Subject: work table for cabinet laser markers

Hello,

We supply motion units to builders of laser marking machines. We need a motorized linear slide stage that carries the work under a fixed laser head. The builders bolt it to their deck and put their own jigs on top. We expect to sell 300 a year, as a mid-priced product.

The axis is level. It carries 88 kg, with the centre of mass up to 50 mm off the table's centre and 100 mm above its surface. It must reach 500 mm/s, step 110 mm in 0.4 s, offer at least 380 mm of usable travel and return to a position within 0.02 mm. It runs two shifts in a dry cabinet with fine marking dust, and should cover 5,000 km before guides or drive wear out. If a limit fails at full load and speed, metal must not strike metal.

Without its leads it may be 1,000 mm long, 270 mm wide and 125 mm high above the deck, and weigh 25 kg. The deck has M6 threads in two rows 224 mm apart, four to a row at 238 mm pitch, and a 6 mm H7 dowel hole, 6 mm deep, at the middle of each row. Jigs use eight M6 threads at 104 mm pitch round a 208 mm square. They rest against an 8 mm round stop in the middle thread on the right, which must stay below the top of their 10 mm bases.

The machine offers 220 V and 400 W for the motor, and needs signals for home and both ends. Its cable duct is on the left, near the rear. The stage needs an earth connection to the deck.

A contract machine shop will build it. It can pay for a few simple tools but not for casting dies, and spare parts must fit any stage without hand fitting.

Regards

---

**What 88 kg in 0.4 seconds asks for**

At 500 mm/s and 5 m/s², a 110 mm step takes 0.110/0.5 + 0.5/5 = 0.32 s, which leaves 0.08 s for settling. I design for that acceleration. The table itself should weigh about 3.5 kg, so the drive pushes 91.5 × 5 = 460 N, plus whatever its own rotating parts need.

A toothed belt is the cheap drive. A 20-tooth pulley of 5 mm pitch has a radius of 15.9 mm, and a 400 W servo with 3.82 Nm of peak torque then gives only 240 N. It would need a reducer, which brings play. A ball screw needs none. At the motor's 3,000 rpm a 5 mm lead reaches only 250 mm/s, while 10 mm gives exactly 500.

With a 10 mm lead and 90% efficiency, 1.27 Nm rated becomes 718 N and 3.82 Nm peak becomes 2,160 N. Screw and rotor have about 0.0001 kg·m² of inertia, which acts like 0.0001 × (2π/0.01)² = 39 kg at the table. The full demand is (91.5 + 39) × 5 = 650 N, under even the rated thrust. The axis is level, so there is no brake.

The screw is 16 mm, rolled, with a root of about 13.2 mm. Its longest free length is 556 mm, with the table at the motor end. On simple supports it would whirl at (π/0.556)² × 5,120 × 0.0033 = 540 rad/s, or 5,150 rpm, so 3,000 is safe.

The encoder's 2,500 lines give 10,000 counts a turn, one micrometre each. It sits on the motor and cannot see play in the nut. The nut is therefore ordered with oversize balls and 2% preload: 0.02 × 10,800 = 216 N.

For guidance I first consider round shafts held at their ends. Two 25 mm shafts over 640 mm sag 431 × 640³ / (48 × 210,000 × 19,175) = 0.6 mm under the payload. Profile rails lie on the base all along, so I take two of size 15, 82 mm apart, with four blocks in rows 80 mm apart. The worst block carries 216 N of weight, 263 and 270 N from the offsets, 415 N from accelerating a high load, and 138 N sideways because that load sits off the screw's line: 1,300 N. At its 11.4 kN rating it lasts (11.4/1.3)³ × 50 = 34,000 km.

**A carriage that passes round its cover**

Bellows would keep dust out best. Folded to a fifth of their length, they need about 115 mm at each end where my bumpers need 17. That makes the stage roughly 1,060 mm long, and 1,000 is the limit; with the travel cut to the bare 380 mm it would only just fit. So the cover is a fixed aluminium arch, and the carriage runs under it and reaches up on each side. The price is an open slot 12.5 mm high along both sides. Block seals, nut wipers, sealed bearings and narrow gaps round the screw's collars do the rest.

The screw axis lies 41 mm above the module's underside, between the guide blocks rather than under them. Block tops are at 50 mm, the cover's crown at 76 and the work plate's surface at 92. With a 12 mm sub-plate the surface stands 104 mm above the deck.

The motor sits in line at the rear. Folding it back would save about 100 mm that I don't need, and add a belt and two pulleys.

**Base, sub-plate and the yearly 300**

Milled from solid, the base would start as a 13 kg bar. At 300 a year an extrusion die pays, and a second one for the cover. Only the underside, rail seats, shoulders, ends and holes are then machined. Extruding the base wide enough for the deck's bolt rows would take a die for a 244 mm profile, so a plain milled sub-plate bridges that width. In aluminium it weighs 5.9 kg. In steel it would be 17 kg and push the stage past 25 kg.

Carriage, housings, end plates, motor plate and work plate are milled from 6061 plate. Retainer, collars and locknut are turned from C45. The stop pin is turned stainless steel, the flag is cut and bent from sheet, and the bumpers come from a small mould.

**Holding the screw, and letting it grow**

Two 7001 angular contact bearings at the motor end take the thrust, clamped between collars by an M12 × 1 locknut. At the idle end a 6000 bearing slides in its bore as the screw warms. The nut's bore in the carriage is 28.5 mm for a 28 mm body, so the nut can find the screw's line before its flange is tightened. A jaw coupling rated at 7.5 Nm joins screw and motor.

The housing stands on the rail seats. Four M5 screws at about 5 kN each and a friction of 0.15 hold 3 kN, more than the peak thrust. A driven runaway puts 3.6 kN on it, and even one of its dowels bears the other 0.6 kN, at 600/(6 × 8) = 13 MPa on the base.

**Two dowels, one distance**

Spares must fit without reaming. Two H7 holes over two m6 dowels leave at best 0.01 mm for the distance between them, and at the work plate that distance scatters by 0.05 mm. So the work plate, the bearing housing and the sub-plate each have one round hole and one slot, 6.05 by 7.05 mm, that points at it. The slots lie across the travel, so both dowels still stop a load along it.

**Running out of travel**

Three fork sensors sit in the base's side slot and a flag on the carriage passes through them, so no cable moves. The limits switch 15 mm before the idle bumpers and 25 mm before the motor's. Full load at full speed holds about 16 J. The drive's peak thrust absorbs that in 16/2,160 = 7.4 mm, plus its reaction time.

If a limit fails, two polyurethane bumpers take over. They can give 13 mm before the carriage meets a screw head. Coasting, they stop it in about 7.5 mm at 2 × 16/0.0075 = 4.3 kN. With the motor still pushing at its peak it takes about 12 mm and 7 kN. The flag is 40 mm long, more than the 38 mm of overrun and squeeze at the motor end, so the limit stays switched.

**Putting it together and looking after it**

Pins in the sub-plate align the base. Rails, blocks and carriage follow, then the screw from the rear with its nut loose. The bearing housing, locknut and tail support hold the screw. The flange screws are nipped with the table at the fixed bearings and torqued with it run back. Rear plate, motor plate and motor come next, and the coupling is tightened through a window in the housing. After sensors, end cap and cover, the stage goes onto the deck, and only then does the work plate go on.

The nut is greased from the right wing and the blocks through the side openings. To reach the coupling, the cover's four screws come out and it draws out over the end cap, with the work plate left on. Motor, encoder and sensor leads run to the left duct, and an earth strap joins sub-plate and deck.

**Against the brief**

- Payload and speed: met by the sums above, at 88 kg and 500 mm/s, within 400 W.
- Step time: 0.32 s of motion; settling is to be tested.
- Usable travel: met, 420 mm between limits and 392 mm from home to the far limit, against 380.
- Return within 0.02 mm: missed by the sum once the screw is warm, and still to be tested, warm. A screw 4 K above the frame shifts the table at the idle end by 500 × 11.5e-6 × 4 = 0.023 mm. The model has no linear scale, so one must be added before release. It adds cost, must stand the dust, needs a servo drive in the cabinet that can position by it, and its lead will be the first cable that moves. Where the scale sits and how that lead runs have still to be worked out.
- Life: against 5,000 km, fatigue life is met by calculation for the guides, at 34,000 km, and for the nut, which at 458 N of thrust plus 216 N of preload gives (10,800/674)³ × 10 = 41,000 km. The fixed bearings are still to be checked against their maker's rating.
- Size: met, 860 × 244 × 113 mm against 1,000 × 270 × 125. With the bumpers fully squeezed at the idle end the work plate makes it 874 mm long.
- Mass: met by the sum of the pieces, about 20 kg against 25; to be weighed.
- Failed limit: 12 of 13 mm used by a linear sum, to be tested. Softer polyurethane would bottom, so the bumper's drawing needs a least stiffness before release. After a driven runaway the fixed bearings, which see an estimated 3.6 kN, need inspection, and the end cap's M4 screws need replacing. Whether those screws hold the tail support against the 7 kN has still to be worked out.
- Deck: met. Its eight M6 screws stand in rows 224 mm apart, at 238 mm pitch. Two round dowel holes 224 mm apart would have the same distance problem as above, with at best 0.01 mm to spare, so the sub-plate's right dowel hole is a slot that points at the left one. It gives 0.5 mm either way, more than the 0.3 mm that the deck screws have in their holes. The right dowel goes through it into the deck's own hole, and the deck stays as it is.
- Jigs: met. The stop is 8 mm across and 9 mm high, under the bases' 10 mm, and the eight M6 threads lie at 104 mm pitch.
- Dust: the open slots are the weak point; to be tested in a cabinet, as the life sums leave out wear by dust.
- Signals, leads and earth: met, with sensors for home and both ends, plugs at the left rear and a 2.5 mm² earth strap.
- Spare parts: met. Each slot takes up 0.5 mm either way, against at most 0.05 mm of scatter on the stage itself. Screw and nut are matched and change as a pair.
- Tooling: met, with two extrusion dies and one small mould.
- Price: not costed; parts, machining and the scale must be priced before release.

design.py (build123d, millimetres) builds the pieces and their assembly, and ends with product, the parts list, where each made piece names the folder of its shop programs. Its other words: bodies: what moves as one, the first standing still; joins: how the copies of a body hold; joints: a tree, each at 0 in the pose drawn; flexible: thin and springy; stops: copies that meet at the end of a range; couples: gears, screws, belts and cables; cables: drawn only; order: each copy with the way it comes from, and how far; show: about six seconds of the product at work; stands: false if it is held, hung or bolted down; mounted: what a wall, door or bench holds; hosted: borne by the machine named in part_of; part_of: the larger machine; in_place: wound, tied or threaded where it sits; carries: the load of its use; yearly: how many are made in a year; spec: the ratings, loads, sizes and flows of such a product; drives: what moves each axis; tools: tool points with their payload; unit: two parts of one bought reducer or screw; tolerances: datums, sizes and fits that matter, by piece. Part 1 of 2:

FILE: design.py
"""Semi-enclosed ball-screw slide, 135 wide, with its work plate and sub-plate: the table of a laser marker.

x runs across the slide, y from the idle end to the motor. Heights count from the module's underside.
"""
import math

from build123d import *


# ISO metric coarse threads and ISO 4762 heads, by size. Screws of the guides, drive, bumpers, carriage and flag take medium threadlocker.
PITCH = {2.5: 0.45, 3: 0.5, 4: 0.7, 5: 0.8, 6: 1}
TAP_DRILL = {3: 2.5, 4: 3.3, 5: 4.2, 6: 5}
CLEAR = {2.5: 2.9, 3: 3.4, 4: 4.5, 5: 5.5, 6: 6.6}
SINK = {2.5: 5, 3: 6, 4: 7.5, 5: 9.5, 6: 11}
HEAD = {2.5: 4.5, 3: 5.5, 4: 7, 5: 8.5, 6: 10}
HEX_KEY = {2.5: 2, 3: 2.5, 4: 3, 5: 4, 6: 5}
UNDER_TAP = 2  # drilled hole below a blind thread
UNDER_REAM = 0.5
REAM_STOCK = 0.2
DOWEL_TIGHT = 0.02  # a pressed m6 dowel's hole is reamed so much under size; the part that lifts off it has H7
LEAD_IN = 0.5
EDGE = 0.4


def mirrored(points):
    """The points on the left, then on the right."""
    return [(side * x, v) for side in (-1, 1) for x, v in points]


def spaced(middle, pitch, count):
    return [middle + pitch * (k - (count - 1) / 2) for k in range(count)]


def on_circle(d, angles, height=0):
    return [(d / 2 * math.cos(math.radians(a)), height + d / 2 * math.sin(math.radians(a))) for a in angles]


# Outline shared by base, cover and end plates
BODY_W, WALL_H, WALL_R = 135, 49.5, 4.5
COVER_W, CROWN, CROWN_R, COVER_R = 107, 76, 260, 5
CAP_T, CAP_R, CAP_COVE = 10, 3, 5
BASE_L = 720
BASE_END = CAP_T + BASE_L
MIDDLE = CAP_T + BASE_L / 2
AXIS_Z = 41
CAP_SCREWS = mirrored([(BODY_W / 2 - WALL_R, WALL_H - WALL_R), (44.5, 6)])
CAP_SINK, CAP_THREAD = 4.2, 12

# Sub-plate
SUB_W, SUB_L, SUB_T = 244, 744, 12
DECK_ROW, DECK_SINK = 112, 7
DECK_Z = 11  # the deck screws reach this far into the machine's deck
MODULE_Z = DECK_Z + SUB_T
DECK_SCREWS = mirrored([(DECK_ROW, y) for y in spaced(0, 238, 4)])
DECK_DOWELS = mirrored([(DECK_ROW, 0)])
DOWEL_D, DOWEL_L, DOWEL_IN = 6, 16, 8
DECK_DOWEL_IN = 6  # the deck dowels stop on the floor of the deck's H7 holes, this deep
SIDE_PINS = [(-(BODY_W + DOWEL_D) / 2, y) for y in spaced(0, 518, 2)]
BASE_SCREWS = mirrored([(20, y) for y in spaced(0, 180, 4)])

# Work plate, bearing housing and sub-plate have a round hole for the left dowel, and for the right one a slot that points at it
DOWEL_SLOT_W, DOWEL_SLOT_RUN, DOWEL_SLOT_BAND = DOWEL_D + 0.05, 1, 0.02  # width, length of the flanks, plus or minus on each

# Earth strap from the sub-plate to the deck: M5 ring terminals, each between two DIN 6798 washers
EARTH_SCREW, EARTH_SPAN = (95, 355), 95
LUG_D, LUG_HOLE, LUG_T, LUG_NECK, BARREL_D, BARREL_L, SLEEVE_D, SLEEVE_L = 9.5, 5.3, 0.8, 6.5, 4, 4.8, 4.9, 10.5
WASHER_D, WASHER_T = 10, 0.6

# Size 15 profile rails and blocks
RAIL_X, RAIL_Z = 41, 22
RAIL_W, RAIL_H, RAIL_WAIST, RAIL_L, RAIL_Y = 15, 15, 11, 636, 347
RAIL_HOLES = spaced(0, 60, 11)
RAIL_SINK, RAIL_PLUG_T, RAIL_PLUG_TIGHT, RAIL_THREAD = 5.3, 1.1, 0.15, 8
RAIL_SCREWS = mirrored([(RAIL_X, RAIL_Y + y) for y in RAIL_HOLES])
BLOCK_W, BLOCK_H, BLOCK_GAP, BLOCK_L, BLOCK_PLAY = 34, 28, 4.3, 39.4, 0.15
BLOCK_CAP_T, BLOCK_SEAL_T, BLOCK_NIPPLE_Z, BLOCK_THREAD = 8, 3, 22, 5
BLOCK_HOLES = mirrored([(13, -13), (13, 13)])
SEAL_SCREWS, SEAL_THREAD = mirrored([(12.5, 12)]), 6
SEAL_Y, BLOCK_NIPPLE_L = BLOCK_L / 2 + BLOCK_CAP_T, BLOCK_SEAL_T + 4
BLOCK_ROW = 40
BLOCKS = mirrored([(RAIL_X, -BLOCK_ROW), (RAIL_X, BLOCK_ROW)])

# Base extrusion
FLOOR_T, SKIN_T, WALL_IN = 6, 3.5, 59
PEDESTAL_IN, SEAT_IN, LEDGE_Z = 37, 33, 24
SHOULDER_X = RAIL_X + RAIL_W / 2
SLOT_Z, SLOT_W, SLOT_LIP, SLOT_DEEP, SLOT_ROOM = 20, 5.2, 1.8, 6.3, 8.8  # slot 5 of the 20 series
LINE_PITCH, LINE_DEEP = 21, 0.5  # a fine groove above and below the slot

# Cover extrusion
COVER_T, SKIRT_Z = 2.5, 62
# With its four screws out and the table at the motor end, the cover tilts up over the end cap and draws out from under the work plate.
COVER_END_PLAY, COVER_HOLE = 0.5, 4.8  # at each end plate; ISO 273 coarse for M4
COVER_L = BASE_L - 2 * COVER_END_PLAY
LAND_Z, LAND_W = 69.5, 11
GROOVES, GROOVE_R, GROOVE_DEEP = spaced(29, 2, 14), 1, 0.25
COVER_SCREW_X, COVER_SCREW_IN = 30, 10
COVER_SCREWS = mirrored([(COVER_SCREW_X, y) for y in spaced(0, BASE_L - 2 * COVER_SCREW_IN, 2)])
COVER_SINK_D, COVER_SEAT_Z, COVER_THREAD = 8.5, 71.5, 9.5

# Ball screw 16 x 10, ends for size 12 supports, nut with a DIN 69051 form B flange
# The only encoder is on the motor, so the nut comes preloaded on its screw and has no axial play
SCREW_D, SCREW_LEAD, SCREW_L, SHOULDER_Y, BALL_D = 16, 10, 640, 664, 3.2
JOURNAL_D, JOURNAL_L, JOURNAL_THREAD, FINE_PITCH = 12, 36, 14, 1
STUB_D, STUB_L = 10, 15
TAIL_D, TAIL_TIGHT, TAIL_L, CLIP_D, CLIP_T, CLIP_GROOVE = 10, 0.01, 11, 9.6, 1, 1.1
NUT_D, NUT_L, FLANGE_D, FLANGE_T, FLANGE_FLATS, NUT_CIRCLE = 28, 47, 48, 10, 40, 38
NUT_HOLES = on_circle(NUT_CIRCLE, (45, 90, 135, 225, 270, 315))
WIPER_D, WIPER_T = 22, 2
OIL_ANGLE, OIL_D = 67.5, 3  # the nut is ordered with its oil hole in the flange's seat, on the bolt circle

# Bearings 7001 and 6000, and what clamps them
FIXED_D, FLOAT_D, BEARING_W, RING_T, RACE_GAP = 28, 26, 8, 2.55, 0.05
COLLAR_D, COLLAR_L, COLLAR_BORE = 16.5, 5, 12.05
LOCKNUT_D, LOCKNUT_FLATS, LOCKNUT_L, LOCKNUT_NOSE = 22, 19, 10, 3
SET_SCREW_Z = (LOCKNUT_L + LOCKNUT_NOSE) / 2
RETAINER_D, RETAINER_FLATS, RETAINER_T, RETAINER_NOSE = 46, 36, 4, 2
RETAINER_GAP = 0.3  # under its flange, so that the screws clamp the outer rings
RETAINER_HOLES, RETAINER_THREAD = mirrored([(13, -13), (13, 13)]), 9.5
GAP_D, RELIEF_D, RELIEF_L = 17.5, 23, 1  # a gap seal round each collar; a relief that clears the inner rings
SPIGOT_PLAY = 0.04
FIXED_Y = SHOULDER_Y + COLLAR_L
LOCKNUT_Y = FIXED_Y + 2 * BEARING_W + COLLAR_L
FLOAT_Y = SHOULDER_Y - SCREW_L - BEARING_W

# Tail support and bearing housing stand on the rail seats, between the shoulders. The end cap takes the one's thrust, dowels the other's.
FOOT_W, FOOT_TOP, TOWER_W = 2 * SHOULDER_X - 0.2, 37, 74
FOOT_ROW, FOOT_SINK, FOOT_THREAD = 42.5, 7, 9.5
TAIL_T = 18
TAIL_Y = CAP_T + TAIL_T / 2
TAIL_COVER_HOLES = mirrored([(COVER_SCREW_X, COVER_SCREW_IN - TAIL_T / 2)])
TAIL_SCREWS = mirrored([(FOOT_ROW, 0)])
HOUSING_L, BELLY_W, BELLY_Z, CHAMBER_D = 64, 48, 12, 48
HOUSING_Y = BASE_END - HOUSING_L
SEAT_FLOOR = FIXED_Y - HOUSING_Y
CHAMBER_FLOOR = SEAT_FLOOR + 2 * BEARING_W + RETAINER_NOSE - RETAINER_GAP
WINDOW_W, WINDOW_L, WINDOW_R, WINDOW_Y, WINDOW_Z = 32, 28, 6.5, 39, 57
HOUSING_SCREWS = mirrored([(FOOT_ROW, 8), (FOOT_ROW, 46)])
HOUSING_DOWELS = mirrored([(FOOT_ROW, 27)])
PULL_DOWEL_L, PULL_THREAD, PULL_FLAT = 24, 6, 0.1  # ISO 8735 with M4 and an air flat: they stand above the feet and are drawn from there

# Bumpers, 95 Shore A (E about 40 MPa), on shoulder screws that seat on metal. They can give 13 before the carriage meets a screw head.
# A pair stops the 16 J of full load at full speed in 7.5 with 4.3 kN, and in 12 if the motor goes on pushing with its peak thrust
BUMPER_D, BUMPER_L, BUMPER_SUNK, BUMPER_FLOOR, BUMPER_DRAFT = 16, 20, 3, 4, 1
BUMPER_HOLE, BUMPER_BORE, BUMPER_SEAT_D, BUMPER_THREAD, BUMPER_Z = 4.4, 7.4, 16.5, 9, 58
SHANK_D, SHANK_HEAD_D, SHANK_HEAD_H, SHANK_THREAD, SHANK_NECK_D, SHANK_NECK_L = 4, 7, 3, 7, 2.2, 1.5
TAIL_BUMPERS = mirrored([(18, BUMPER_Z)])
HOUSING_BUMPERS = mirrored([(27.5, BUMPER_Z)])

# Carriage
TABLE_Y = 423
CARRIAGE_L, WING_TOP, WING_UNDER = 144, 82, 52
SADDLE_Z = RAIL_Z + BLOCK_H
SADDLE_X = RAIL_X + BLOCK_W / 2
COVER_PLAY = 1.5
WING_IN = COVER_W / 2 + COVER_PLAY
BRIDGE_X = COVER_W / 2 - COVER_T - COVER_PLAY
BRIDGE_TOP, GUTTER_Z = 66, SKIRT_Z - COVER_PLAY
KEEL_X, KEEL_Z, KEEL_FLOAT = RAIL_X - BLOCK_W / 2, 46, 0.3  # the left blocks are the datum, the right ones float
BOSS_W, BOSS_Z, CHANNEL_W, CHANNEL_Z, CHANNEL_END, PASSAGE_L = 42, 16, 20, 52, 2, 62
NUT_Y, NUT_BORE_L, NUT_THREAD = 50, NUT_L + 1, 12  # the nut stops over a lead short of the thread's end
NUT_BORE = NUT_D + 0.5  # the nut floats 0.25 each way, as its screws do in the flange, and is tightened where the screw holds it
BLOCK_SCREWS = [(x + u, y + v) for x, y in BLOCKS for u, v in BLOCK_HOLES]
BLOCK_SCREW_Z = SADDLE_Z + 6
WING_ROW, WING_THREAD = 61, 11
WING_SCREWS = mirrored([(WING_ROW, y) for y in spaced(0, 32, 5) if y])
WING_DOWELS = mirrored([(WING_ROW, 0)])

# Grease way from a DIN 71412 A nipple on the right wing to the nut's oil hole, sealed there by an O-ring
GREASE_PORT, PORT_THREAD, PORT_DEEP, NIPPLE_THREAD, NIPPLE_H = (18, 57), 7.5, 60, 5.5, 10.5
WAY_D, WAY_DEEP = 4, NUT_Y - GREASE_PORT[0]
OIL_HOLE = on_circle(NUT_CIRCLE, [OIL_ANGLE])
ORING_CORD, ORING_SEAT_D, ORING_SEAT_DEEP = 1, 6.4, 0.8

# Work plate and its stop pin
PLATE_W, PLATE_T, PLATE_CLIP, PLATE_SINK = 240, 10, 12, 7
PLATE_SLOT_DEEP = DOWEL_L - DOWEL_IN + 0.5  # from the underside to just past the dowel's end; above it the hole is round
JIG_PITCH = 104
JIG_HOLES = [(x, y) for x in spaced(0, JIG_PITCH, 3) for y in spaced(0, JIG_PITCH, 3) if x or y]
STOP_D, STOP_H, STOP_KEY = 8, 9, 4
STOP_STUD, STOP_NECK_D, STOP_NECK_L, STOP_SOCKET, STOP_PILOT = 8, 4.6, 2, 3.5, 5

# Motor plate and servo motor: 80 flange, 70 pilot, 90 bolt circle, 14 shaft with a DIN 6885 key
MOUNT_W, MOUNT_T, MOUNT_R = 86, 18, 1
MOUNT_Y = BASE_END + CAP_T
MOUNT_SPIGOT, MOUNT_BORE, MOUNT_RECESS, MOUNT_SEAT, MOUNT_THREAD = CAP_T + 4, 36, 3.5, 9, 13
MOUNT_SCREWS = mirrored([(27.5, -11), (27.5, 11)])
REAR_BORE = CHAMBER_D + 1
MOTOR_W, MOTOR_L, MOTOR_FLANGE, MOTOR_NOTCH, FRAME_INSET, ENCODER_L = 80, 76, 8, 26.5, 0.4, 24
MOTOR_Y = MOUNT_Y + MOUNT_T
PILOT_D, PILOT_L, SHAFT_D, SHAFT_L, MOTOR_THREAD = 70, 3, 14, 30, 10
MOTOR_SCREWS = on_circle(90, (45, 135, 225, 315))
ROTOR_D, ROTOR_L, ROTOR_FROM, AIR_GAP = 38, 36, 20, 0.5
KEY_W, KEY_L, KEY_SUNK, KEY_Y = 5, 16, 3, -21
SOCKET_H, SOCKET_Z, POWER_SOCKET_Y, ENCODER_SOCKET_Y = 2, 8, 22, ENCODER_L / 2
ELBOW_W, ELBOW_H, ELBOW_GLAND, ELBOW_SEAT = 22, 15, 9, 8
SOCKET_X = -MOTOR_W / 2 - SOCKET_H
# Neither plug enters the other's socket: power has an oblong nose, the encoder a round one with a flat, and their screws lie differently
POWER_SCREWS, ENCODER_SCREWS, ELBOW_THREAD = mirrored([(7, 7)]), [(0, -7.5), (0, 7.5)], 6
POWER_NOSE, ENCODER_NOSE_D, ENCODER_FLAT, NOSE_DEEP, NOSE_PLAY = (8, 12), 10, 4, 4, 0.1
POWER_ELBOW_R, ENCODER_ELBOW_R = (3, 1), (6, 2)  # corners, outer edge
OUTLETS = (180, 270)  # the power lead leaves downward, the encoder's toward the front
MOTOR_FLUTES, FLUTE_W, FLUTE_DEEP = mirrored([(17, 0), (21, 0)]), 2, 0.8
RATING_W, RATING_L, RATING_DEEP = 28, 50, 0.3  # the sunk field of the rating plate

# Jaw coupling, 30 x 35
HUB_D, HUB_L, JAW_L, JAW_BORE, COUPLING_L, SPIDER_T = 30, 11, 12, 16, 35, 10
CLAMP_X, CLAMP_SEAT, SLIT = 10.5, 4, 1.2
COUPLING_Y = SHOULDER_Y + JOURNAL_L + STUB_L - HUB_L

# Fork sensors (limit, home, limit) and their flag
SENSORS = (110, 138, 570)  # they slide in the side slot
SENSOR_W, SENSOR_T, SENSOR_UP, SENSOR_DOWN, FORK_GAP, FORK_DEEP = 14, 6.4, 17.5, 8.5, 5, 9
EAR_L, EAR_T, EAR_HOLES, LEAD_X = 26, 3, spaced(0, 19, 2), 9.5
SENSOR_PANELS, PANEL_W, PANEL_DEEP = [(-6.5, 1), (1.5, 5), (6, 2)], 8, 0.4  # level and height of the sunk panels between the ribs
FLAG_L, FLAG_T, FLAG_R, FLAG_Y = 40, 2, 2, -2
FLAG_TOP, FLAG_JOG, FLAG_TIP, JOG_ANGLE = 72, 57, 31, 30
FLAG_HOLES, FLAG_THREAD = mirrored([(9, 66)]), 7.5

# Leads, and the plugs that lie in the machine's duct
LEAD_D, POWER_D, SIGNAL_D, EARTH_D = 3, 7, 6, 3.6
PLUG_X, SENSOR_PLUGS, POWER_PLUG_Y, ENCODER_PLUG_Y = -175, spaced(674, 12, 3), 704, 728
SENSOR_PLUG_D, POWER_PLUG_D, ENCODER_PLUG_D = 10, 18, 15

# Cable tie round the three sensor leads
TIE_AT, TIE_TURN, TIE_BUNDLE, TIE_W, TIE_T, TIE_HEAD = (-118, 660), 25, 6.7, 2.5, 1, (5, 4.7, 3.6)
TIED_LEADS = on_circle(TIE_BUNDLE - LEAD_D - 0.1, (210, 90, 330))

# Travel from bumper to bumper, and what the drive gives
BUMPER_OUT = BUMPER_L - BUMPER_SUNK
TRAVEL = [TAIL_Y + TAIL_T / 2 + BUMPER_OUT + CARRIAGE_L / 2 - TABLE_Y, HOUSING_Y - BUMPER_OUT - CARRIAGE_L / 2 - TABLE_Y]
# As set, the limits switch 420 apart: 15 before the idle bumpers and 25 before the motor's. At full load and speed the drive stops the table in 9.
# The flag is longer than either overrun and the bumpers' whole give together, so a limit stays switched up to the stop.
HOME = SENSORS[1] + FLAG_L / 2 - FLAG_Y - TABLE_Y
FAR_LIMIT = SENSORS[2] - FLAG_L / 2 - FLAG_Y - TABLE_Y
FIELD = 110  # of the laser's lens
RATED_NM, PEAK_NM, MOTOR_RPM, EFFICIENCY, PAYLOAD_KG = 1.27, 3.82, 3000, 0.9, 88
NEWTONS_PER_NM = 2000 * math.pi * EFFICIENCY / SCREW_LEAD

UP = (Align.CENTER, Align.CENTER, Align.MIN)
DOWN = (Align.CENTER, Align.CENTER, Align.MAX)


# Places on a face; their z points out of the metal

def on_top(points, z, y=0):
    return [Pos(u, y + v, z) for u, v in points]


def on_front(points, y, z=0):
    return [Pos(u, y, z + v) * Rot(X=90) for u, v in points]


def on_rear(points, y, z=0):
    return [Pos(u, y, z + v) * Rot(X=-90) for u, v in points]


def on_left(points, x, y=0, z=0):
    return [Pos(x, y + u, z + v) * Rot(Y=-90) for u, v in points]


def on_right(points, x):
    return [Pos(x, u, v) * Rot(Y=90) for u, v in points]


def across(y):
    """The plane of a cross-section; a negative extrusion runs toward the motor."""
    return Plane.XZ.offset(-y)


CENTRE = [(0, 0)]


# Features, cut at the current locations

def drilled(d, depth):
    Cylinder(d / 2, depth, align=DOWN, mode=Mode.SUBTRACT)


def bored(d, depth):
    drilled(d, depth)
    Cone(d / 2, d / 2 + LEAD_IN, LEAD_IN, align=DOWN, mode=Mode.SUBTRACT)


def reamed(d, depth):
    bored(d, depth)
    drilled(round(d - REAM_STOCK, 1), depth + UNDER_REAM)


def tapped(size, depth):
    drilled(size, depth)
    drilled(TAP_DRILL[size], depth + UNDER_TAP)


def counterbored(size, sink, depth):
    drilled(SINK[size], sink)
    drilled(CLEAR[size], depth)


def outline(corners):
    """A face through corners (u, v) or (u, v, radius)."""
    with BuildSketch() as sketch:
        with BuildLine():
            Polyline(*[corner[:2] for corner in corners], close=True)
        make_face()
        for u, v, radius in (corner for corner in corners if len(corner) == 3):
            fillet(sketch.vertices().sort_by_distance((u, v, 0))[0], radius)
    return sketch.sketch


def both_halves(corners):
    return [*corners, *[(-u, *rest) for u, *rest in reversed(corners)]]


def turned(corners):
    """A body of revolution about z from corners (radius, z)."""
    with BuildPart() as body:
        with BuildSketch(Plane.XZ):
            add(outline(corners))
        revolve(axis=Axis.Z)
    return body.part


def dowel_slot(depth):
    """The room of a slot along x, down from z = 0, with its lead-in."""
    with BuildPart() as room:
        with BuildSketch(Plane.XY.offset(-LEAD_IN)) as section:
            SlotCenterToCenter(DOWEL_SLOT_RUN, DOWEL_SLOT_W)
        extrude(section.sketch, amount=LEAD_IN - depth)
        extrude(section.sketch, amount=LEAD_IN, taper=-45)
    return room.part


def crown_at(x):
    return CROWN - CROWN_R + math.sqrt(CROWN_R**2 - x**2)


def arch(inset, bottom, corner=COVER_R):
    """The cover's outer shape, less an inset, down to a height."""
    with BuildSketch() as sketch:
        with Locations((0, bottom)):
            Rectangle(COVER_W - 2 * inset, CROWN, align=(Align.CENTER, Align.MIN))
        with Locations((0, CROWN - CROWN_R)):
            Circle(CROWN_R - inset, mode=Mode.INTERSECT)
        fillet(sketch.vertices().group_by(Axis.Y)[-1], corner - inset)
    return sketch.sketch


def base_section(stock=0):
    """The extrusion; stock is left on the underside, rail seats and shoulders for milling."""
    side, web = BODY_W / 2, BODY_W / 2 - SKIN_T
    lip, back = side - SLOT_LIP, side - SLOT_DEEP
    under_slot, over_slot = spaced(SLOT_Z, SLOT_ROOM + 2 * SKIN_T, 2)
    low_line, high_line = ([(side, z - LINE_DEEP), (side - LINE_DEEP, z), (side, z + LINE_DEEP)] for z in spaced(SLOT_Z, LINE_PITCH, 2))
    half_slot = [(side, SLOT_W / 2), (lip, SLOT_W / 2), (lip, SLOT_ROOM / 2), (back, SLOT_ROOM / 2)]
    slot = [(x, SLOT_Z - h) for x, h in half_slot] + [(x, SLOT_Z + h) for x, h in reversed(half_slot)]
    bulb = WALL_H - 2 * WALL_R
    outside = [(side, -stock, 0.4), *low_line, *slot, *high_line, (side, WALL_H, WALL_R)]
    inside = [(WALL_IN, WALL_H, 1), (WALL_IN, bulb, 1), (web, bulb - 4, 2), (web, over_slot, 1.5), (WALL_IN, over_slot, 1), (WALL_IN, LEDGE_Z, 1)]
    pedestal = [(SHOULDER_X - stock, LEDGE_Z), (SHOULDER_X - stock, RAIL_Z + stock), (SEAT_IN, RAIL_Z + stock),
                (SEAT_IN, RAIL_Z - SKIN_T, 1), (PEDESTAL_IN, RAIL_Z - 2 * SKIN_T, 2), (PEDESTAL_IN, FLOOR_T, 3)]
    void = [(SHOULDER_X, SKIN_T, 2), (web, SKIN_T, 2), (web, under_slot, 1.5), (back - 3, under_slot, 1.5), (back - 3, LEDGE_Z - SKIN_T, 2),
            (SHOULDER_X + SKIN_T, LEDGE_Z - SKIN_T, 2), (SHOULDER_X, LEDGE_Z - 2 * SKIN_T, 2)]
    with BuildSketch() as section:
        add(outline(both_halves(outside + inside + pedestal)))
        add(outline(void), mode=Mode.SUBTRACT)
        add(outline(both_halves(void)[len(void):]), mode=Mode.SUBTRACT)
    return section.sketch


def cover_section():
    with BuildSketch() as room:
        add(arch(COVER_T, SKIRT_Z - 1))
        with Locations(*mirrored([(COVER_SCREW_X, LAND_Z)])):
            Rectangle(LAND_W, CROWN - LAND_Z, align=(Align.CENTER, Align.MIN), mode=Mode.SUBTRACT)
    with BuildSketch() as section:
        add(arch(0, SKIRT_Z))
        add(room.sketch, mode=Mode.SUBTRACT)
        with Locations(*mirrored([(x, crown_at(x) + GROOVE_R - GROOVE_DEEP) for x in GROOVES])):
            Circle(GROOVE_R, mode=Mode.SUBTRACT)
    return section.sketch


def cap_section():
    with BuildSketch() as section:
        add(outline(both_halves([(BODY_W / 2, 0), (BODY_W / 2, WALL_H, WALL_R)])))
        add(arch(0, WALL_H, CAP_R))
        for x, z in mirrored([(COVER_W / 2, WALL_H)]):
            fillet(section.vertices().sort_by_distance((x, z, 0))[0], CAP_COVE)
    return section.sketch


SUPPORT_CORNERS = [(FOOT_W / 2, RAIL_Z), (FOOT_W / 2, FOOT_TOP), (TOWER_W / 2, FOOT_TOP), (TOWER_W / 2, LAND_Z)]
PLATE_CORNERS = both_halves([(PLATE_W / 2 - PLATE_CLIP, -PLATE_W / 2), (PLATE_W / 2, PLATE_CLIP - PLATE_W / 2),
                             (PLATE_W / 2, PLATE_W / 2 - PLATE_CLIP), (PLATE_W / 2 - PLATE_CLIP, PLATE_W / 2)])


# Made pieces

def make_sub_plate():
    with BuildPart() as plate:
        Box(SUB_W, SUB_L, SUB_T, align=UP)
        chamfer(plate.edges().group_by(Axis.Z)[-1], EDGE)
        with Locations(on_top(DECK_SCREWS, SUB_T)):
            counterbored(6, DECK_SINK, SUB_T)
        hole, slot = on_top(DECK_DOWELS, SUB_T)
        with Locations(hole):
            bored(DOWEL_D - DOWEL_TIGHT, SUB_T)
        with Locations(slot):
            add(dowel_slot(SUB_T), mode=Mode.SUBTRACT)
        with Locations(on_top(SIDE_PINS, SUB_T)):
            reamed(DOWEL_D - DOWEL_TIGHT, DOWEL_IN)
        with Locations(on_top(BASE_SCREWS, SUB_T)):
            tapped(6, SUB_T)
        with Locations(on_top([EARTH_SCREW], SUB_T)):
            tapped(5, SUB_T)
    return plate.part


BASE_FOOT_HOLES = [(x, y + TAIL_Y) for x, y in TAIL_SCREWS] + [(x, y + HOUSING_Y) for x, y in HOUSING_SCREWS]


def make_base():
    with BuildPart() as base:
        with BuildSketch(across(0)):
            add(base_section())
        extrude(amount=BASE_L / 2, both=True)
        with Locations(on_top(RAIL_SCREWS, RAIL_Z, -MIDDLE)):
            tapped(4, RAIL_THREAD)
        with Locations(on_top(BASE_FOOT_HOLES, RAIL_Z, -MIDDLE)):
            tapped(5, FOOT_THREAD)
        with Locations(on_top(HOUSING_DOWELS, RAIL_Z, HOUSING_Y - MIDDLE)):
            reamed(DOWEL_D - DOWEL_TIGHT, DOWEL_IN)
        with Locations(on_top(BASE_SCREWS, FLOOR_T)):
            drilled(CLEAR[6], FLOOR_T)
        with Locations(on_front(CAP_SCREWS, -BASE_L / 2) + on_rear(CAP_SCREWS, BASE_L / 2)):
            tapped(4, CAP_THREAD)
    return base.part


def make_cover():
    with BuildPart() as cover:
        with BuildSketch(across(0)):
            add(cover_section())
        extrude(amount=COVER_L / 2, both=True)
        with Locations(on_top(COVER_SCREWS, CROWN)):
            drilled(COVER_SINK_D, CROWN - COVER_SEAT_Z)
            drilled(COVER_HOLE, CROWN - LAND_Z)
    return cover.part


def make_end_cap():
    with BuildPart() as cap:
        with BuildSketch(across(0)):
            add(cap_section())
        extrude(amount=-CAP_T)
        chamfer(cap.faces().sort_by(Axis.Y)[0].edges(), EDGE)
        with Locations(on_front(CAP_SCREWS, 0)):
            counterbored(4, CAP_SINK, CAP_T)
    return cap.part


def make_rear_plate():
    with BuildPart() as plate:
        add(make_end_cap())
        with Locations(on_front(CENTRE, 0, AXIS_Z)):
            bored(REAR_BORE, CAP_T)
        with Locations(on_front(MOUNT_SCREWS, 0, AXIS_Z)):
            drilled(CLEAR[5], CAP_T)
    return plate.part


def make_motor_plate():
    with BuildPart() as plate:
        with BuildSketch(across(0)):
            RectangleRounded(MOUNT_W, MOTOR_W, MOUNT_R)
        extrude(amount=-MOUNT_T)
        with BuildSketch(across(0)):
            Circle((CHAMBER_D - SPIGOT_PLAY) / 2)
        extrude(amount=MOUNT_SPIGOT)
        chamfer(plate.faces().sort_by(Axis.Y)[0].edges(), LEAD_IN)
        with Locations(on_rear(CENTRE, MOUNT_T)):
            bored(PILOT_D, MOUNT_RECESS)  # H7 for the motor's pilot
            drilled(MOUNT_BORE, MOUNT_T + MOUNT_SPIGOT)
        with Locations(on_rear(MOUNT_SCREWS, MOUNT_T)):
            counterbored(5, MOUNT_T - MOUNT_SEAT, MOUNT_T)
        with Locations(on_rear(MOTOR_SCREWS, MOUNT_T)):
            tapped(5, MOTOR_THREAD)
    return plate.part


def make_tail_support():
    with BuildPart() as support:
        with BuildSketch(across(0)):
            add(outline(both_halves(SUPPORT_CORNERS)))
        extrude(amount=TAIL_T / 2, both=True)
        with Locations(on_front(CENTRE, -TAIL_T / 2, AXIS_Z) + on_rear(CENTRE, TAIL_T / 2, AXIS_Z)):
            bored(FLOAT_D, TAIL_T / 2)  # H7, right through: the 6000 bearing floats
        with Locations(on_rear(TAIL_BUMPERS, TAIL_T / 2)):
            drilled(BUMPER_SEAT_D, BUMPER_SUNK)
            tapped(3, BUMPER_SUNK + BUMPER_THREAD)
        with Locations(on_top(TAIL_SCREWS, FOOT_TOP)):
            counterbored(5, FOOT_SINK, FOOT_TOP - RAIL_Z)
        with Locations(on_top(TAIL_COVER_HOLES, LAND_Z)):
            tapped(4, COVER_THREAD)
    return support.part


def make_bearing_housing():
    with BuildPart() as housing:
        with BuildSketch(across(0)):
            add(outline(both_halves([(BELLY_W / 2, BELLY_Z), (BELLY_W / 2, RAIL_Z), *SUPPORT_CORNERS])))
        extrude(amount=-HOUSING_L)
        with Locations(on_rear(CENTRE, HOUSING_L, AXIS_Z)):
            bored(CHAMBER_D, HOUSING_L - CHAMBER_FLOOR)  # H7 for the motor plate's spigot
        with Locations(on_rear(CENTRE, CHAMBER_FLOOR, AXIS_Z)):
            bored(FIXED_D, CHAMBER_FLOOR - SEAT_FLOOR)  # H7 for the 7001 pair
            drilled(RELIEF_D, CHAMBER_FLOOR - SEAT_FLOOR + RELIEF_L)
            drilled(GAP_D, CHAMBER_FLOOR)
        with BuildSketch(Plane.XY.offset(WINDOW_Z)):  # way in for the keys of locknut and coupling
            with Locations((0, WINDOW_Y)):
                RectangleRounded(WINDOW_W, WINDOW_L, WINDOW_R)
        extrude(amount=LAND_Z - WINDOW_Z, mode=Mode.SUBTRACT)
        with Locations(on_rear(RETAINER_HOLES, CHAMBER_FLOOR, AXIS_Z)):
            tapped(4, RETAINER_THREAD)
        with Locations(on_rear(MOUNT_SCREWS, HOUSING_L, AXIS_Z)):
            tapped(5, MOUNT_THREAD)
        with Locations(on_front(HOUSING_BUMPERS, 0)):
            drilled(BUMPER_SEAT_D, BUMPER_SUNK)
            tapped(3, BUMPER_SUNK + BUMPER_THREAD)
        with Locations(on_top(HOUSING_SCREWS, FOOT_TOP)):
            counterbored(5, FOOT_SINK, FOOT_TOP - RAIL_Z)
        hole, slot = on_top(HOUSING_DOWELS, FOOT_TOP)
        with Locations(hole):
            bored(DOWEL_D, FOOT_TOP - RAIL_Z)
        with Locations(slot):
            add(dowel_slot(FOOT_TOP - RAIL_Z), mode=Mode.SUBTRACT)
        with Locations(on_top(mirrored([(COVER_SCREW_X, HOUSING_L - COVER_SCREW_IN)]), LAND_Z)):
            tapped(4, COVER_THREAD)
    return housing.part


def make_carriage():
    half = [(KEEL_X, KEEL_Z), (KEEL_X, SADDLE_Z), (SADDLE_X, SADDLE_Z),
            (SADDLE_X, WING_UNDER), (BODY_W / 2, WING_UNDER), (BODY_W / 2, WING_TOP), (WING_IN, WING_TOP),
            (WING_IN, GUTTER_Z), (BRIDGE_X, GUTTER_Z), (BRIDGE_X, BRIDGE_TOP)]
    corners = [(x - KEEL_FLOAT if x == KEEL_X else x, z) for x, z in both_halves(half)]
    with BuildPart() as carriage:
        with BuildSketch(across(0)):
            add(outline(corners))
        extrude(amount=CARRIAGE_L / 2, both=True)
        with BuildSketch(Plane.XY.offset(KEEL_Z)):  # channel over the screw
            with Locations((0, NUT_Y - NUT_L - CARRIAGE_L / 2)):
                SlotOverall(CARRIAGE_L - 2 * CHANNEL_END, CHANNEL_W, rotation=90)
        extrude(amount=CHANNEL_Z - KEEL_Z, mode=Mode.SUBTRACT)
        with Locations((0, NUT_Y, BOSS_Z)):
            Box(BOSS_W, NUT_L, CHANNEL_Z - BOSS_Z, align=(Align.CENTER, Align.MAX, Align.MIN))  # the nut's boss
            Box(BOSS_W, CARRIAGE_L, WING_TOP, align=(Align.CENTER, Align.MIN, Align.MIN), mode=Mode.SUBTRACT)  # room for its flange
        with Locations(on_rear(CENTRE, NUT_Y, AXIS_Z)):
            bored(NUT_BORE, NUT_BORE_L)
            drilled(CHANNEL_W, PASSAGE_L)
        with Locations(on_rear(NUT_HOLES, NUT_Y, AXIS_Z)):
            tapped(5, NUT_THREAD)
        with Locations(on_rear(OIL_HOLE, NUT_Y, AXIS_Z)):
            drilled(ORING_SEAT_D, ORING_SEAT_DEEP)
            drilled(WAY_D, WAY_DEEP)
        with Locations(on_right([GREASE_PORT], BODY_W / 2)):
            drilled(6, PORT_THREAD)
            drilled(TAP_DRILL[6], PORT_DEEP)
        with Locations(on_top(BLOCK_SCREWS, WING_TOP)):
            counterbored(4, WING_TOP - BLOCK_SCREW_Z, WING_TOP - SADDLE_Z)
        with Locations(on_top(WING_SCREWS, WING_TOP)):
            tapped(6, WING_THREAD)
        with Locations(on_top(WING_DOWELS, WING_TOP)):
            reamed(DOWEL_D - DOWEL_TIGHT, DOWEL_IN)
        with Locations(on_left(FLAG_HOLES, -BODY_W / 2, FLAG_Y)):
            tapped(3, FLAG_THREAD)
    return carriage.part


def make_work_plate():
    with BuildPart() as plate:
        extrude(outline(PLATE_CORNERS), amount=PLATE_T, dir=(0, 0, 1))
        chamfer(plate.edges().group_by(Axis.Z)[-1], EDGE)
        with Locations(on_top(WING_SCREWS, PLATE_T)):
            counterbored(6, PLATE_SINK, PLATE_T)
        hole, slot = (place * Rot(X=180) for place in on_top(WING_DOWELS, 0))
        with Locations(*on_top(WING_DOWELS, PLATE_T), hole):
            bored(DOWEL_D, PLATE_T / 2)
        with Locations(slot):
            add(dowel_slot(PLATE_SLOT_DEEP), mode=Mode.SUBTRACT)
        with Locations(on_top(JIG_HOLES, PLATE_T)):
            tapped(6, PLATE_T)
    return plate.part


def make_stop_pin():
    head, stud, neck = STOP_D / 2, 6 / 2, STOP_NECK_D / 2
    with BuildPart() as pin:
        add(turned([(0, -STOP_STUD), (neck, -STOP_STUD), (stud, stud - neck - STOP_STUD), (stud, -STOP_NECK_L), (neck, -STOP_NECK_L), (neck, 0),
                    (head, 0), (head, STOP_H - LEAD_IN), (head - LEAD_IN, STOP_H), (0, STOP_H)]))
        with Locations((0, 0, STOP_H)):
            drilled(STOP_KEY + 0.1, STOP_PILOT)
        with BuildSketch(Plane.XY.offset(STOP_H)):
            RegularPolygon(STOP_KEY / 2, 6, major_radius=False)
        extrude(amount=-STOP_SOCKET, mode=Mode.SUBTRACT)
    return pin.part


def make_retainer():
    with BuildPart() as retainer:
        with BuildSketch():
            Circle(RETAINER_D / 2)
            Rectangle(RETAINER_FLATS, RETAINER_FLATS, mode=Mode.INTERSECT)
        extrude(amount=RETAINER_T)
        Cylinder(FIXED_D / 2 - SPIGOT_PLAY, RETAINER_NOSE, align=DOWN)
        chamfer(retainer.faces().sort_by(Axis.Z)[0].edges(), EDGE)
        with Locations((0, 0, RETAINER_T)):
            drilled(GAP_D, RETAINER_T + RETAINER_NOSE)
        with Locations((0, 0, RELIEF_L - RETAINER_NOSE)):
            drilled(RELIEF_D, RELIEF_L)
        with Locations(on_top(RETAINER_HOLES, RETAINER_T)):
            drilled(CLEAR[4], RETAINER_T)
    return retainer.part


def make_collar():
    with BuildPart() as collar:
        Cylinder(COLLAR_D / 2, COLLAR_L, align=UP)
        with Locations(Pos(Z=COLLAR_L), Rot(X=180)):
            bored(COLLAR_BORE, COLLAR_L / 2)
    return collar.part


def make_locknut():
    with BuildPart() as nut:
        Cylinder(COLLAR_D / 2, LOCKNUT_NOSE, align=UP)
        with BuildSketch(Plane.XY.offset(LOCKNUT_NOSE)):
            Circle(LOCKNUT_D / 2)
            Rectangle(LOCKNUT_FLATS, LOCKNUT_FLATS, rotation=45, mode=Mode.INTERSECT)
        extrude(amount=LOCKNUT_L - LOCKNUT_NOSE)
        with Locations((0, 0, LOCKNUT_L)):
            drilled(JOURNAL_D, LOCKNUT_L)  # M12 x 1
        with Locations(on_front(CENTRE, -LOCKNUT_D / 2, SET_SCREW_Z)):
            drilled(4, LOCKNUT_D / 2)  # M4
    return nut.part


def make_bumper():
    slope = math.tan(math.radians(BUMPER_DRAFT))
    hole, sink, rim = BUMPER_HOLE / 2, BUMPER_BORE / 2, BUMPER_D / 2
    with BuildPart() as bumper:
        add(turned([(hole, 0), (rim, 0), (rim - slope * BUMPER_L, BUMPER_L, 1), (sink + slope * (BUMPER_L - BUMPER_FLOOR), BUMPER_L),
                    (sink, BUMPER_FLOOR), (hole - slope * BUMPER_FLOOR, BUMPER_FLOOR)]))
    return bumper.part


def make_flag():
    step, outer = (SENSOR_W - FLAG_T) / 2, FLAG_R + FLAG_T
    lower, mitre = FLAG_JOG - step / math.tan(math.radians(JOG_ANGLE)), FLAG_T / 2 * math.tan(math.radians(JOG_ANGLE / 2))
    with BuildPart() as flag:
        with BuildSketch(across(0)):
            add(outline([(0, FLAG_TOP), (-FLAG_T, FLAG_TOP), (-FLAG_T, FLAG_JOG + mitre, FLAG_R), (-step - FLAG_T, lower + mitre, outer),
                         (-step - FLAG_T, FLAG_TIP), (-step, FLAG_TIP), (-step, lower - mitre, FLAG_R), (0, FLAG_JOG - mitre, outer)]))
        extrude(amount=FLAG_L / 2, both=True)
        with Locations(on_left(FLAG_HOLES, -FLAG_T)):
            drilled(CLEAR[3], FLAG_T)
    return flag.part


# Bought: guides

def rail_section(play=0):
    w, n, h = RAIL_W / 2 + play, RAIL_WAIST / 2 + play, RAIL_H
    return outline(both_halves([(w, -play), (w, 0.45 * h), (n, 0.58 * h), (n, 0.68 * h), (w, 0.8 * h), (w, 0.95 * h + play), (w - 0.05 * h, h + play)]))


def make_rail():
    with BuildPart() as rail:
        with BuildSketch(across(0)):
            add(rail_section())
        extrude(amount=RAIL_L / 2, both=True)
        with Locations(on_top([(0, y) for y in RAIL_HOLES], RAIL_H)):
            counterbored(4, RAIL_SINK, RAIL_H)
    return rail.part


def make_rail_plug():
    with BuildPart() as plug:
        Cylinder((SINK[4] + RAIL_PLUG_TIGHT) / 2, RAIL_PLUG_T, align=DOWN)
        chamfer(plug.edges().group_by(Axis.Z)[0], 0.2)
    return plug.part


def block_slice(start, length, inset):
    with BuildPart() as part:
        with BuildSketch(across(start)):
            add(outline(both_halves([(BLOCK_W / 2 - inset, BLOCK_GAP), (BLOCK_W / 2 - inset, BLOCK_H - inset, 0.6)])))
            add(rail_section(BLOCK_PLAY), mode=Mode.SUBTRACT)
        extrude(amount=-length)
    return part.part


def make_guide_block():
    with BuildPart() as block:
        add(block_slice(-BLOCK_L / 2, BLOCK_L, 0))
        with Locations(on_top(BLOCK_HOLES, BLOCK_H)):
            drilled(4, BLOCK_THREAD)
        with Locations(on_front(SEAL_SCREWS, -BLOCK_L / 2) + on_rear(SEAL_SCREWS, BLOCK_L / 2)):
            drilled(2.5, SEAL_THREAD)
    return block.part


def make_block_end(start, length):
    """A ball return cap or an end seal, with the grease port."""
    with BuildPart() as end:
        add(block_slice(start, length, 0.5))
        with Locations(on_rear(CENTRE, start + length, BLOCK_NIPPLE_Z)):
            drilled(4, BLOCK_THREAD)
        with Locations(on_rear(SEAL_SCREWS, start + length)):
            drilled(CLEAR[2.5], length)
    return end.part


def make_nipple(size, thread, height):
    k = height / 10.5
    with BuildPart() as nipple:
        add(turned([(0, -thread), (size / 2, -thread), (size / 2, 3 * k), (2.4 * k, 4.4 * k), (2.4 * k, 5.8 * k),
                    (3.25 * k, 6.8 * k), (3.25 * k, 7.9 * k), (1.6 * k, height), (0, height)]))
        with BuildSketch():
            RegularPolygon((size + 1) / 2, 6, major_radius=False)
        extrude(amount=3 * k)
        with Locations((0, 0, 3 * k)):
            drilled(0.4 * size, thread + 3 * k)  # up to its ball valve
    return nipple.part


def make_o_ring():
    with BuildPart() as ring:
        Torus((WAY_D + ORING_CORD) / 2, ORING_CORD / 2)
    return ring.part


# Bought: drive

def make_ball_screw():
    """The shoulder for the fixed bearings lies on z = 0, the drive end above it."""
    r, journal, stub, tail, clip, relief = SCREW_D / 2, JOURNAL_D / 2, STUB_D / 2, (TAIL_D + TAIL_TIGHT) / 2, CLIP_D / 2, JOURNAL_D / 2 - 0.7
    foot, groove, plain, top = -SCREW_L - TAIL_L, -SCREW_L - BEARING_W, JOURNAL_L - JOURNAL_THREAD, JOURNAL_L + STUB_L
    with BuildPart() as track:
        with BuildLine() as path:
            Helix(SCREW_LEAD, SCREW_LEAD, r + 0.3)
        with BuildSketch(Plane.XZ):
            with Locations((r + 0.3, 0)):
                Circle(BALL_D / 2 + 0.1)
        sweep(path=path.line, is_frenet=True)
    with BuildPart() as screw:
        add(turned([(0, foot), (tail - LEAD_IN, foot), (tail, foot + LEAD_IN), (tail, groove - CLIP_GROOVE), (clip, groove - CLIP_GROOVE), (clip, groove),
                    (tail, groove), (tail, -SCREW_L), (r - LEAD_IN, -SCREW_L), (r, LEAD_IN - SCREW_L), (r, -LEAD_IN), (r - LEAD_IN, 0), (journal, 0),
                    (journal, plain), (relief, plain), (relief, plain + 1.5), (journal, plain + 1.5), (journal, JOURNAL_L - LEAD_IN),
                    (journal - LEAD_IN, JOURNAL_L), (stub, JOURNAL_L), (stub, top - LEAD_IN), (stub - LEAD_IN, top), (0, top)]))
        with Locations([Pos(Z=z) * Rot(Z=90) for z in spaced(-(SCREW_L + SCREW_LEAD) / 2, SCREW_LEAD, SCREW_L // SCREW_LEAD - 1)]):
            add(track.part, mode=Mode.SUBTRACT)
    return screw.part


WIPER_PLACES = [Pos(Z=-NUT_L), Pos(Z=FLANGE_T - WIPER_T)]


def make_ball_nut():
    """The flange seats on z = 0, the body hangs below it."""
    with BuildPart() as nut:
        with BuildSketch():
            Circle(FLANGE_D / 2)
            Rectangle(FLANGE_FLATS, FLANGE_D + 1, mode=Mode.INTERSECT)
            with Locations(*NUT_HOLES):
                Circle(CLEAR[5] / 2, mode=Mode.SUBTRACT)
        extrude(amount=FLANGE_T)
        Cylinder((NUT_D - 0.02) / 2, NUT_L, align=DOWN)  # g6
        chamfer(nut.faces().sort_by(Axis.Z)[0].edges(), 0.8)
        Hole(SCREW_D / 2)
        with Locations(WIPER_PLACES):
            Cylinder(WIPER_D / 2, WIPER_T, align=UP, mode=Mode.SUBTRACT)
        with Locations(Rot(Z=-OIL_ANGLE) * Pos(NUT_CIRCLE / 2, 0, FLANGE_T / 2)):
            drilled(OIL_D, FLANGE_T / 2)
            with Locations(Pos(X=OIL_D) * Rot(Y=90)):
                drilled(WAY_D, NUT_CIRCLE / 2)  # on to the balls; its outer end comes plugged
    return nut.part


def make_ring(bore, outside, width):
    with BuildPart() as ring:
        Cylinder(outside / 2, width, align=UP)
        Hole(bore / 2)
        chamfer(ring.edges().filter_by(GeomType.CIRCLE), 0.3)
    return ring.part


def make_inner_ring(bore):
    return make_ring(bore, bore + 2 * RING_T, BEARING_W)


def make_outer_ring(bore, outside):
    """With its balls and seals."""
    with BuildPart() as ring:
        add(make_ring(bore + 2 * (RING_T + RACE_GAP), outside, BEARING_W))
        with Locations(Pos(Z=BEARING_W), Rot(X=180)):
            drilled(outside - 2 * RING_T, 0.3)
    return ring.part


def make_circlip():
    inner, lug = CLIP_D / 2, 2.7
    with BuildPart() as clip:
        with BuildSketch():
            with Locations((0, 0.4)):
                Circle(inner + 1.4)
            with Locations(*mirrored([(lug, -inner - 0.7)])):
                RectangleRounded(3, 4.4, 0.8)
            Circle(inner, mode=Mode.SUBTRACT)
            Rectangle(2.4, 2 * inner, align=(Align.CENTER, Align.MAX), mode=Mode.SUBTRACT)
            with Locations(*mirrored([(lug, -inner - 1.4)])):
                Circle(0.75, mode=Mode.SUBTRACT)
        extrude(amount=CLIP_T)
    return clip.part


def jaws(count):
    with BuildSketch() as sketch:
        with PolarLocations(0, count, start_angle=90):
            Polygon((0, 0), *on_circle(2 * HUB_D, (-22.5, 22.5)), align=None)
        Circle(HUB_D / 2, mode=Mode.INTERSECT)
        Circle(JAW_BORE / 2, mode=Mode.SUBTRACT)
    return sketch.sketch


CLAMP_PLACE = Pos(CLAMP_X, CLAMP_SEAT, HUB_L / 2) * Rot(X=-90)


def make_hub(bore, keyed):
    with BuildPart() as hub:
        Cylinder(HUB_D / 2, HUB_L, align=UP)
        with BuildSketch(Plane.XY.offset(HUB_L)):
            add(jaws(2))
        extrude(amount=JAW_L)
        with Locations(Rot(X=180)):
            bored(bore, HUB_L)
        Box(HUB_D, SLIT, HUB_L, align=(Align.MIN, Align.CENTER, Align.MIN), mode=Mode.SUBTRACT)
        if keyed:
            Box(bore / 2 + 2.3, KEY_W, HUB_L, align=(Align.MAX, Align.CENTER, Align.MIN), mode=Mode.SUBTRACT)
        with Locations(CLAMP_PLACE):
            Cylinder(SINK[4] / 2, HUB_D, align=UP, mode=Mode.SUBTRACT)
            drilled(CLEAR[4], CLAMP_SEAT)
            drilled(4, HUB_D)
    return hub.part


def make_spider():
    with BuildPart() as spider:
        with BuildSketch():
            Circle(HUB_D / 2 - 0.2)
            Circle(STUB_D / 2, mode=Mode.SUBTRACT)
            add(jaws(4), mode=Mode.SUBTRACT)
        extrude(amount=SPIDER_T / 2, both=True)
    return spider.part


def motor_section(inset=0):
    """The square frame, notched at its corners for the flange screws."""
    flat = MOTOR_W / 2 - inset
    upper = [(flat, MOTOR_NOTCH, 2), (MOTOR_NOTCH, MOTOR_NOTCH, 6), (MOTOR_NOTCH, flat, 2)]
    return outline(both_halves([(x, -z, r) for x, z, r in reversed(upper)] + upper))


def power_nose(play=0):
    """Four poles."""
    with BuildSketch() as nose:
        with Locations((-POWER_NOSE[0] / 2, 0)):
            Rectangle(*(side - 2 * play for side in POWER_NOSE))
    return nose.sketch

def encoder_nose(play=0):
    """Eight poles and the shield."""
    with BuildSketch() as nose:
        Circle(ENCODER_NOSE_D / 2 - play)
        with Locations((0, ENCODER_FLAT - play)):
            Rectangle(ENCODER_NOSE_D, ENCODER_NOSE_D, align=(Align.CENTER, Align.MIN), mode=Mode.SUBTRACT)
    return nose.sketch


def socket_at(y, nose, screws):
    """A keyed socket on the motor's left side, with two threads for its plug."""
    seat, = on_left(CENTRE, SOCKET_X, y, SOCKET_Z)
    with Locations(seat):
        Box(ELBOW_W, ELBOW_W - 2, SOCKET_H + 1, align=DOWN)
    extrude(seat * nose, amount=NOSE_DEEP, dir=(1, 0, 0), mode=Mode.SUBTRACT)
    with Locations(on_left(screws, SOCKET_X, y, SOCKET_Z)):
        drilled(2.5, ELBOW_THREAD)


def make_motor():
    """Stator, frame and end shields; the flange seats on y = 0."""
    with BuildPart() as motor:
        with BuildSketch(across(0)):
            RectangleRounded(MOTOR_W, MOTOR_W, 4)
            with Locations(*MOTOR_SCREWS):
                Circle(CLEAR[5] / 2, mode=Mode.SUBTRACT)
        extrude(amount=-MOTOR_FLANGE)
        with BuildSketch(across(MOTOR_FLANGE)):
            add(motor_section(FRAME_INSET))
            with Locations((0, MOTOR_W / 2 - FRAME_INSET), (0, FRAME_INSET - MOTOR_W / 2)), Locations(*MOTOR_FLUTES):
                Rectangle(FLUTE_W, 2 * FLUTE_DEEP, mode=Mode.SUBTRACT)
        extrude(amount=2 * MOTOR_FLANGE - MOTOR_L)
        with BuildSketch(across(MOTOR_L)):
            add(motor_section())
        extrude(amount=MOTOR_FLANGE)
        with BuildSketch(across(0)):
            Circle((PILOT_D - SPIGOT_PLAY) / 2)
        extrude(amount=PILOT_L)
        ends = motor.faces().sort_by(Axis.Y)
        chamfer(ends[0].edges() + ends[-1].edges(), LEAD_IN)
        with Locations(on_rear(CENTRE, MOTOR_L)):
            drilled(SHAFT_D + 2 * RACE_GAP, MOTOR_L + PILOT_L)
        with Locations(on_front(CENTRE, ROTOR_FROM - AIR_GAP)):
            drilled(ROTOR_D + 2 * AIR_GAP, ROTOR_L + 2 * AIR_GAP)
        with Locations((0, MOTOR_L / 2, MOTOR_W / 2 - FRAME_INSET)):
            Box(RATING_W, RATING_L, RATING_DEEP, align=DOWN, mode=Mode.SUBTRACT)
        socket_at(POWER_SOCKET_Y, power_nose(), POWER_SCREWS)
    return motor.part


def make_encoder():
    with BuildPart() as encoder:
        with BuildSketch(across(0)):
            add(motor_section())
        extrude(amount=-ENCODER_L)
        chamfer(encoder.faces().sort_by(Axis.Y)[-1].edges(), 1)
        with Locations(on_front(CENTRE, 0)):
            drilled(ROTOR_D + 6, ENCODER_L / 2)
        socket_at(ENCODER_SOCKET_Y, encoder_nose(), ENCODER_SCREWS)
    return encoder.part


def make_key():
    with BuildPart() as key:
        with BuildSketch():
            SlotOverall(KEY_L, KEY_W, rotation=90)
        extrude(amount=KEY_W)
    return key.part


KEY_PLACE = Pos(0, KEY_Y, SHAFT_D / 2 - KEY_SUNK)


def make_rotor():
    with BuildPart() as rotor:
        with Locations(on_rear(CENTRE, -SHAFT_L)):
            Cylinder(SHAFT_D / 2, SHAFT_L + MOTOR_L + 8, align=UP)
        chamfer(rotor.edges().filter_by(GeomType.CIRCLE), LEAD_IN)
        with Locations(on_rear(CENTRE, ROTOR_FROM)):
            Cylinder(ROTOR_D / 2, ROTOR_L, align=UP)  # magnets
        with Locations(on_rear(CENTRE, MOTOR_L + 5)):
            Cylinder(ROTOR_D / 2, 1, align=UP)  # code disc
        with Locations(KEY_PLACE):
            add(make_key(), mode=Mode.SUBTRACT)
    return rotor.part


# Bought: electrics

def make_motor_plug(nose, screws, radii, lead_d, outlet):
    """It seats on z = 0; the cable leaves along x, turned by the outlet's angle."""
    corner, edge = radii
    with BuildPart() as plug:
        with BuildSketch():
            RectangleRounded(ELBOW_W, ELBOW_W, corner)
        extrude(amount=ELBOW_H)
        fillet(plug.faces().sort_by(Axis.Z)[-1].edges(), edge)
        with Locations(Rot(Z=outlet) * Pos(ELBOW_W / 2, 0, ELBOW_H / 2) * Rot(Y=90)):
            Cone(0.8 * lead_d, 0.65 * lead_d, ELBOW_GLAND, align=UP)
        extrude(nose, amount=NOSE_DEEP - 2 * NOSE_PLAY, dir=(0, 0, -1))
        with Locations(on_top([(up, along) for along, up in screws], ELBOW_H)):
            counterbored(2.5, ELBOW_H - ELBOW_SEAT, ELBOW_H)
    return plug.part


def make_sensor():
    """It seats on x = 0, its ears level with z = 0."""
    inner, outer = spaced(-SENSOR_W / 2, -FORK_GAP, 2)
    root = SENSOR_UP - FORK_DEEP
    with BuildPart() as sensor:
        with BuildSketch(across(0)):
            add(outline([(0, -SENSOR_T / 2), (0, SENSOR_UP, 0.5), (inner, SENSOR_UP, 1), (inner, root), (outer, root), (outer, SENSOR_UP, 1),
                         (-SENSOR_W, SENSOR_UP, 0.5), (-SENSOR_W, -SENSOR_DOWN, 0.5), (-EAR_T, -SENSOR_DOWN, 0.5), (-EAR_T, -SENSOR_T / 2)]))
        extrude(amount=SENSOR_T / 2, both=True)
        with BuildSketch(Plane.YZ):
            SlotOverall(EAR_L, SENSOR_T)
            with Locations(*[(y, 0) for y in EAR_HOLES]):
                Circle(CLEAR[3] / 2, mode=Mode.SUBTRACT)
        extrude(amount=-EAR_T)
        for level, height in SENSOR_PANELS:
            with Locations(*[(-(SENSOR_W + EAR_T) / 2, y, level) for y in spaced(0, SENSOR_T, 2)]):
                Box(PANEL_W, 2 * PANEL_DEEP, height, mode=Mode.SUBTRACT)
        with Locations(*[(x, y, SENSOR_UP - FORK_DEEP / 2) for x in (inner / 2, (outer - SENSOR_W) / 2) for y in spaced(0, SENSOR_T, 2)]):
            Box(-inner / 2, 2 * PANEL_DEEP, FORK_DEEP - 3, mode=Mode.SUBTRACT)  # and one in each prong
    return sensor.part


def make_slot_nut():
    with BuildPart() as nut:
        with BuildSketch(across(-4)):
            add(outline(both_halves([(2.7, -3.7), (4, -2.4), (4, 0), (2.4, 0), (2.4, 0.8)])))
        extrude(amount=-11.5)
        with Locations((0, 5.9, -3.5)):
            Sphere(1)  # sprung ball
        Hole(3 / 2)
    return nut.part


def make_cable_plug(d, thread, pins):
    """A moulded, keyed plug to IEC 61076-2; the cable enters at z = 0."""
    r, grip, tip = d / 2, 2 * d, 3 * d
    with BuildPart() as plug:
        add(turned([(0, 0), (0.55 * r, 0), (0.7 * r, 0.7 * d), (r, 0.9 * d), (r, grip), (0.8 * r, grip), (0.8 * r, grip + 1), (r, grip + 1),
                    (r, tip - 5), (thread / 2, tip - 5), (thread / 2, tip), (0, tip)]))
        with Locations((0, 0, tip)):
            drilled(0.7 * thread, 5)
            with Locations((0.35 * thread, 0)):
                Box(1, 0.8, 5, align=DOWN)
        with Locations((0, 0, tip - 5)):
            with PolarLocations(0.2 * thread, pins, start_angle=180 / pins):
                Cylinder(0.5, 4, align=UP)
    return plug.part


def make_cable_tie():
    """Drawn shut round a bundle along y, its tail cut off."""
    with BuildPart() as tie:
        with Locations((TIE_BUNDLE / 2 - TIE_T, 0, TIE_BUNDLE / 2 + 0.1)):
            Box(*TIE_HEAD, align=UP)
        fillet(tie.edges().filter_by(Axis.Z), TIE_T)
        with BuildSketch(across(0)):
            Circle(TIE_BUNDLE / 2 + TIE_T)
            Circle(TIE_BUNDLE / 2, mode=Mode.SUBTRACT)
        extrude(amount=TIE_W / 2, both=True)
    return tie.part


def make_ring_terminal():
    """The wire leaves toward +y."""
    with BuildPart() as terminal:
        with BuildSketch():
            Circle(LUG_D / 2)
            Rectangle(BARREL_D - LUG_T, LUG_NECK + LUG_T / 2, align=(Align.CENTER, Align.MIN))
            Circle(LUG_HOLE / 2, mode=Mode.SUBTRACT)
        extrude(amount=LUG_T)
        with Locations(on_rear(CENTRE, LUG_NECK, BARREL_D / 2)):
            Cylinder(BARREL_D / 2, BARREL_L, align=UP)
            Cylinder(BARREL_D / 2 - LUG_T, BARREL_L, align=UP, mode=Mode.SUBTRACT)
    return terminal.part


def make_terminal_sleeve():
    with BuildPart() as sleeve:
        with Locations(on_rear(CENTRE, LUG_NECK + LUG_T, BARREL_D / 2)):
            Cylinder(SLEEVE_D / 2, SLEEVE_L, align=UP)
            Cylinder(BARREL_D / 2, SLEEVE_L, align=UP, mode=Mode.SUBTRACT)
    return sleeve.part


# Bought: fasteners

def make_serrated_washer():
    """Pressed flat."""
    with BuildPart() as washer:
        with BuildSketch():
            Circle(WASHER_D / 2)
            Circle(LUG_HOLE / 2, mode=Mode.SUBTRACT)
            with PolarLocations(WASHER_D / 2, 11):
                Rectangle(2.4, 0.4, mode=Mode.SUBTRACT)
        extrude(amount=WASHER_T)
    return washer.part


def screw_blank(size, length, head, height, crown):
    r, tip = size / 2, 0.12 * size
    return turned([(0, -length), (r - tip, -length), (r, tip - length), (r, 0), (head / 2, 0), (head / 2, height, crown), (0, height)])


def make_cap_screw(size, length):
    with BuildPart() as screw:
        add(screw_blank(size, length, HEAD[size], size, size / 10))
        with BuildSketch(Plane.XY.offset(size)):
            RegularPolygon(HEX_KEY[size] / 2, 6, major_radius=False)
        extrude(amount=-0.55 * size, mode=Mode.SUBTRACT)
    return screw.part


def make_cover_screw():
    with BuildPart() as screw:
        add(screw_blank(4, 10, 7.6, 2.2, 1.9))
        with BuildSketch(Plane.XY.offset(2.2)):
            RegularPolygon(2.5 / 2, 6, major_radius=False)
        extrude(amount=-1.3, mode=Mode.SUBTRACT)
    return screw.part


def make_shoulder_screw():
    """Its shoulder seats on z = 0."""
    r, neck, shank, head, top = 3 / 2, SHANK_NECK_D / 2, SHANK_D / 2, SHANK_HEAD_D / 2, BUMPER_FLOOR + SHANK_HEAD_H
    with BuildPart() as screw:
        add(turned([(0, -SHANK_THREAD), (neck, -SHANK_THREAD), (r, r - neck - SHANK_THREAD), (r, -SHANK_NECK_L), (neck, -SHANK_NECK_L), (neck, 0),
                    (shank, 0), (shank, BUMPER_FLOOR), (head, BUMPER_FLOOR), (head, top, 0.3), (0, top)]))
        with BuildSketch(Plane.XY.offset(top)):
            RegularPolygon(1, 6, major_radius=False)
        extrude(amount=-SHANK_HEAD_H / 2, mode=Mode.SUBTRACT)
    return screw.part
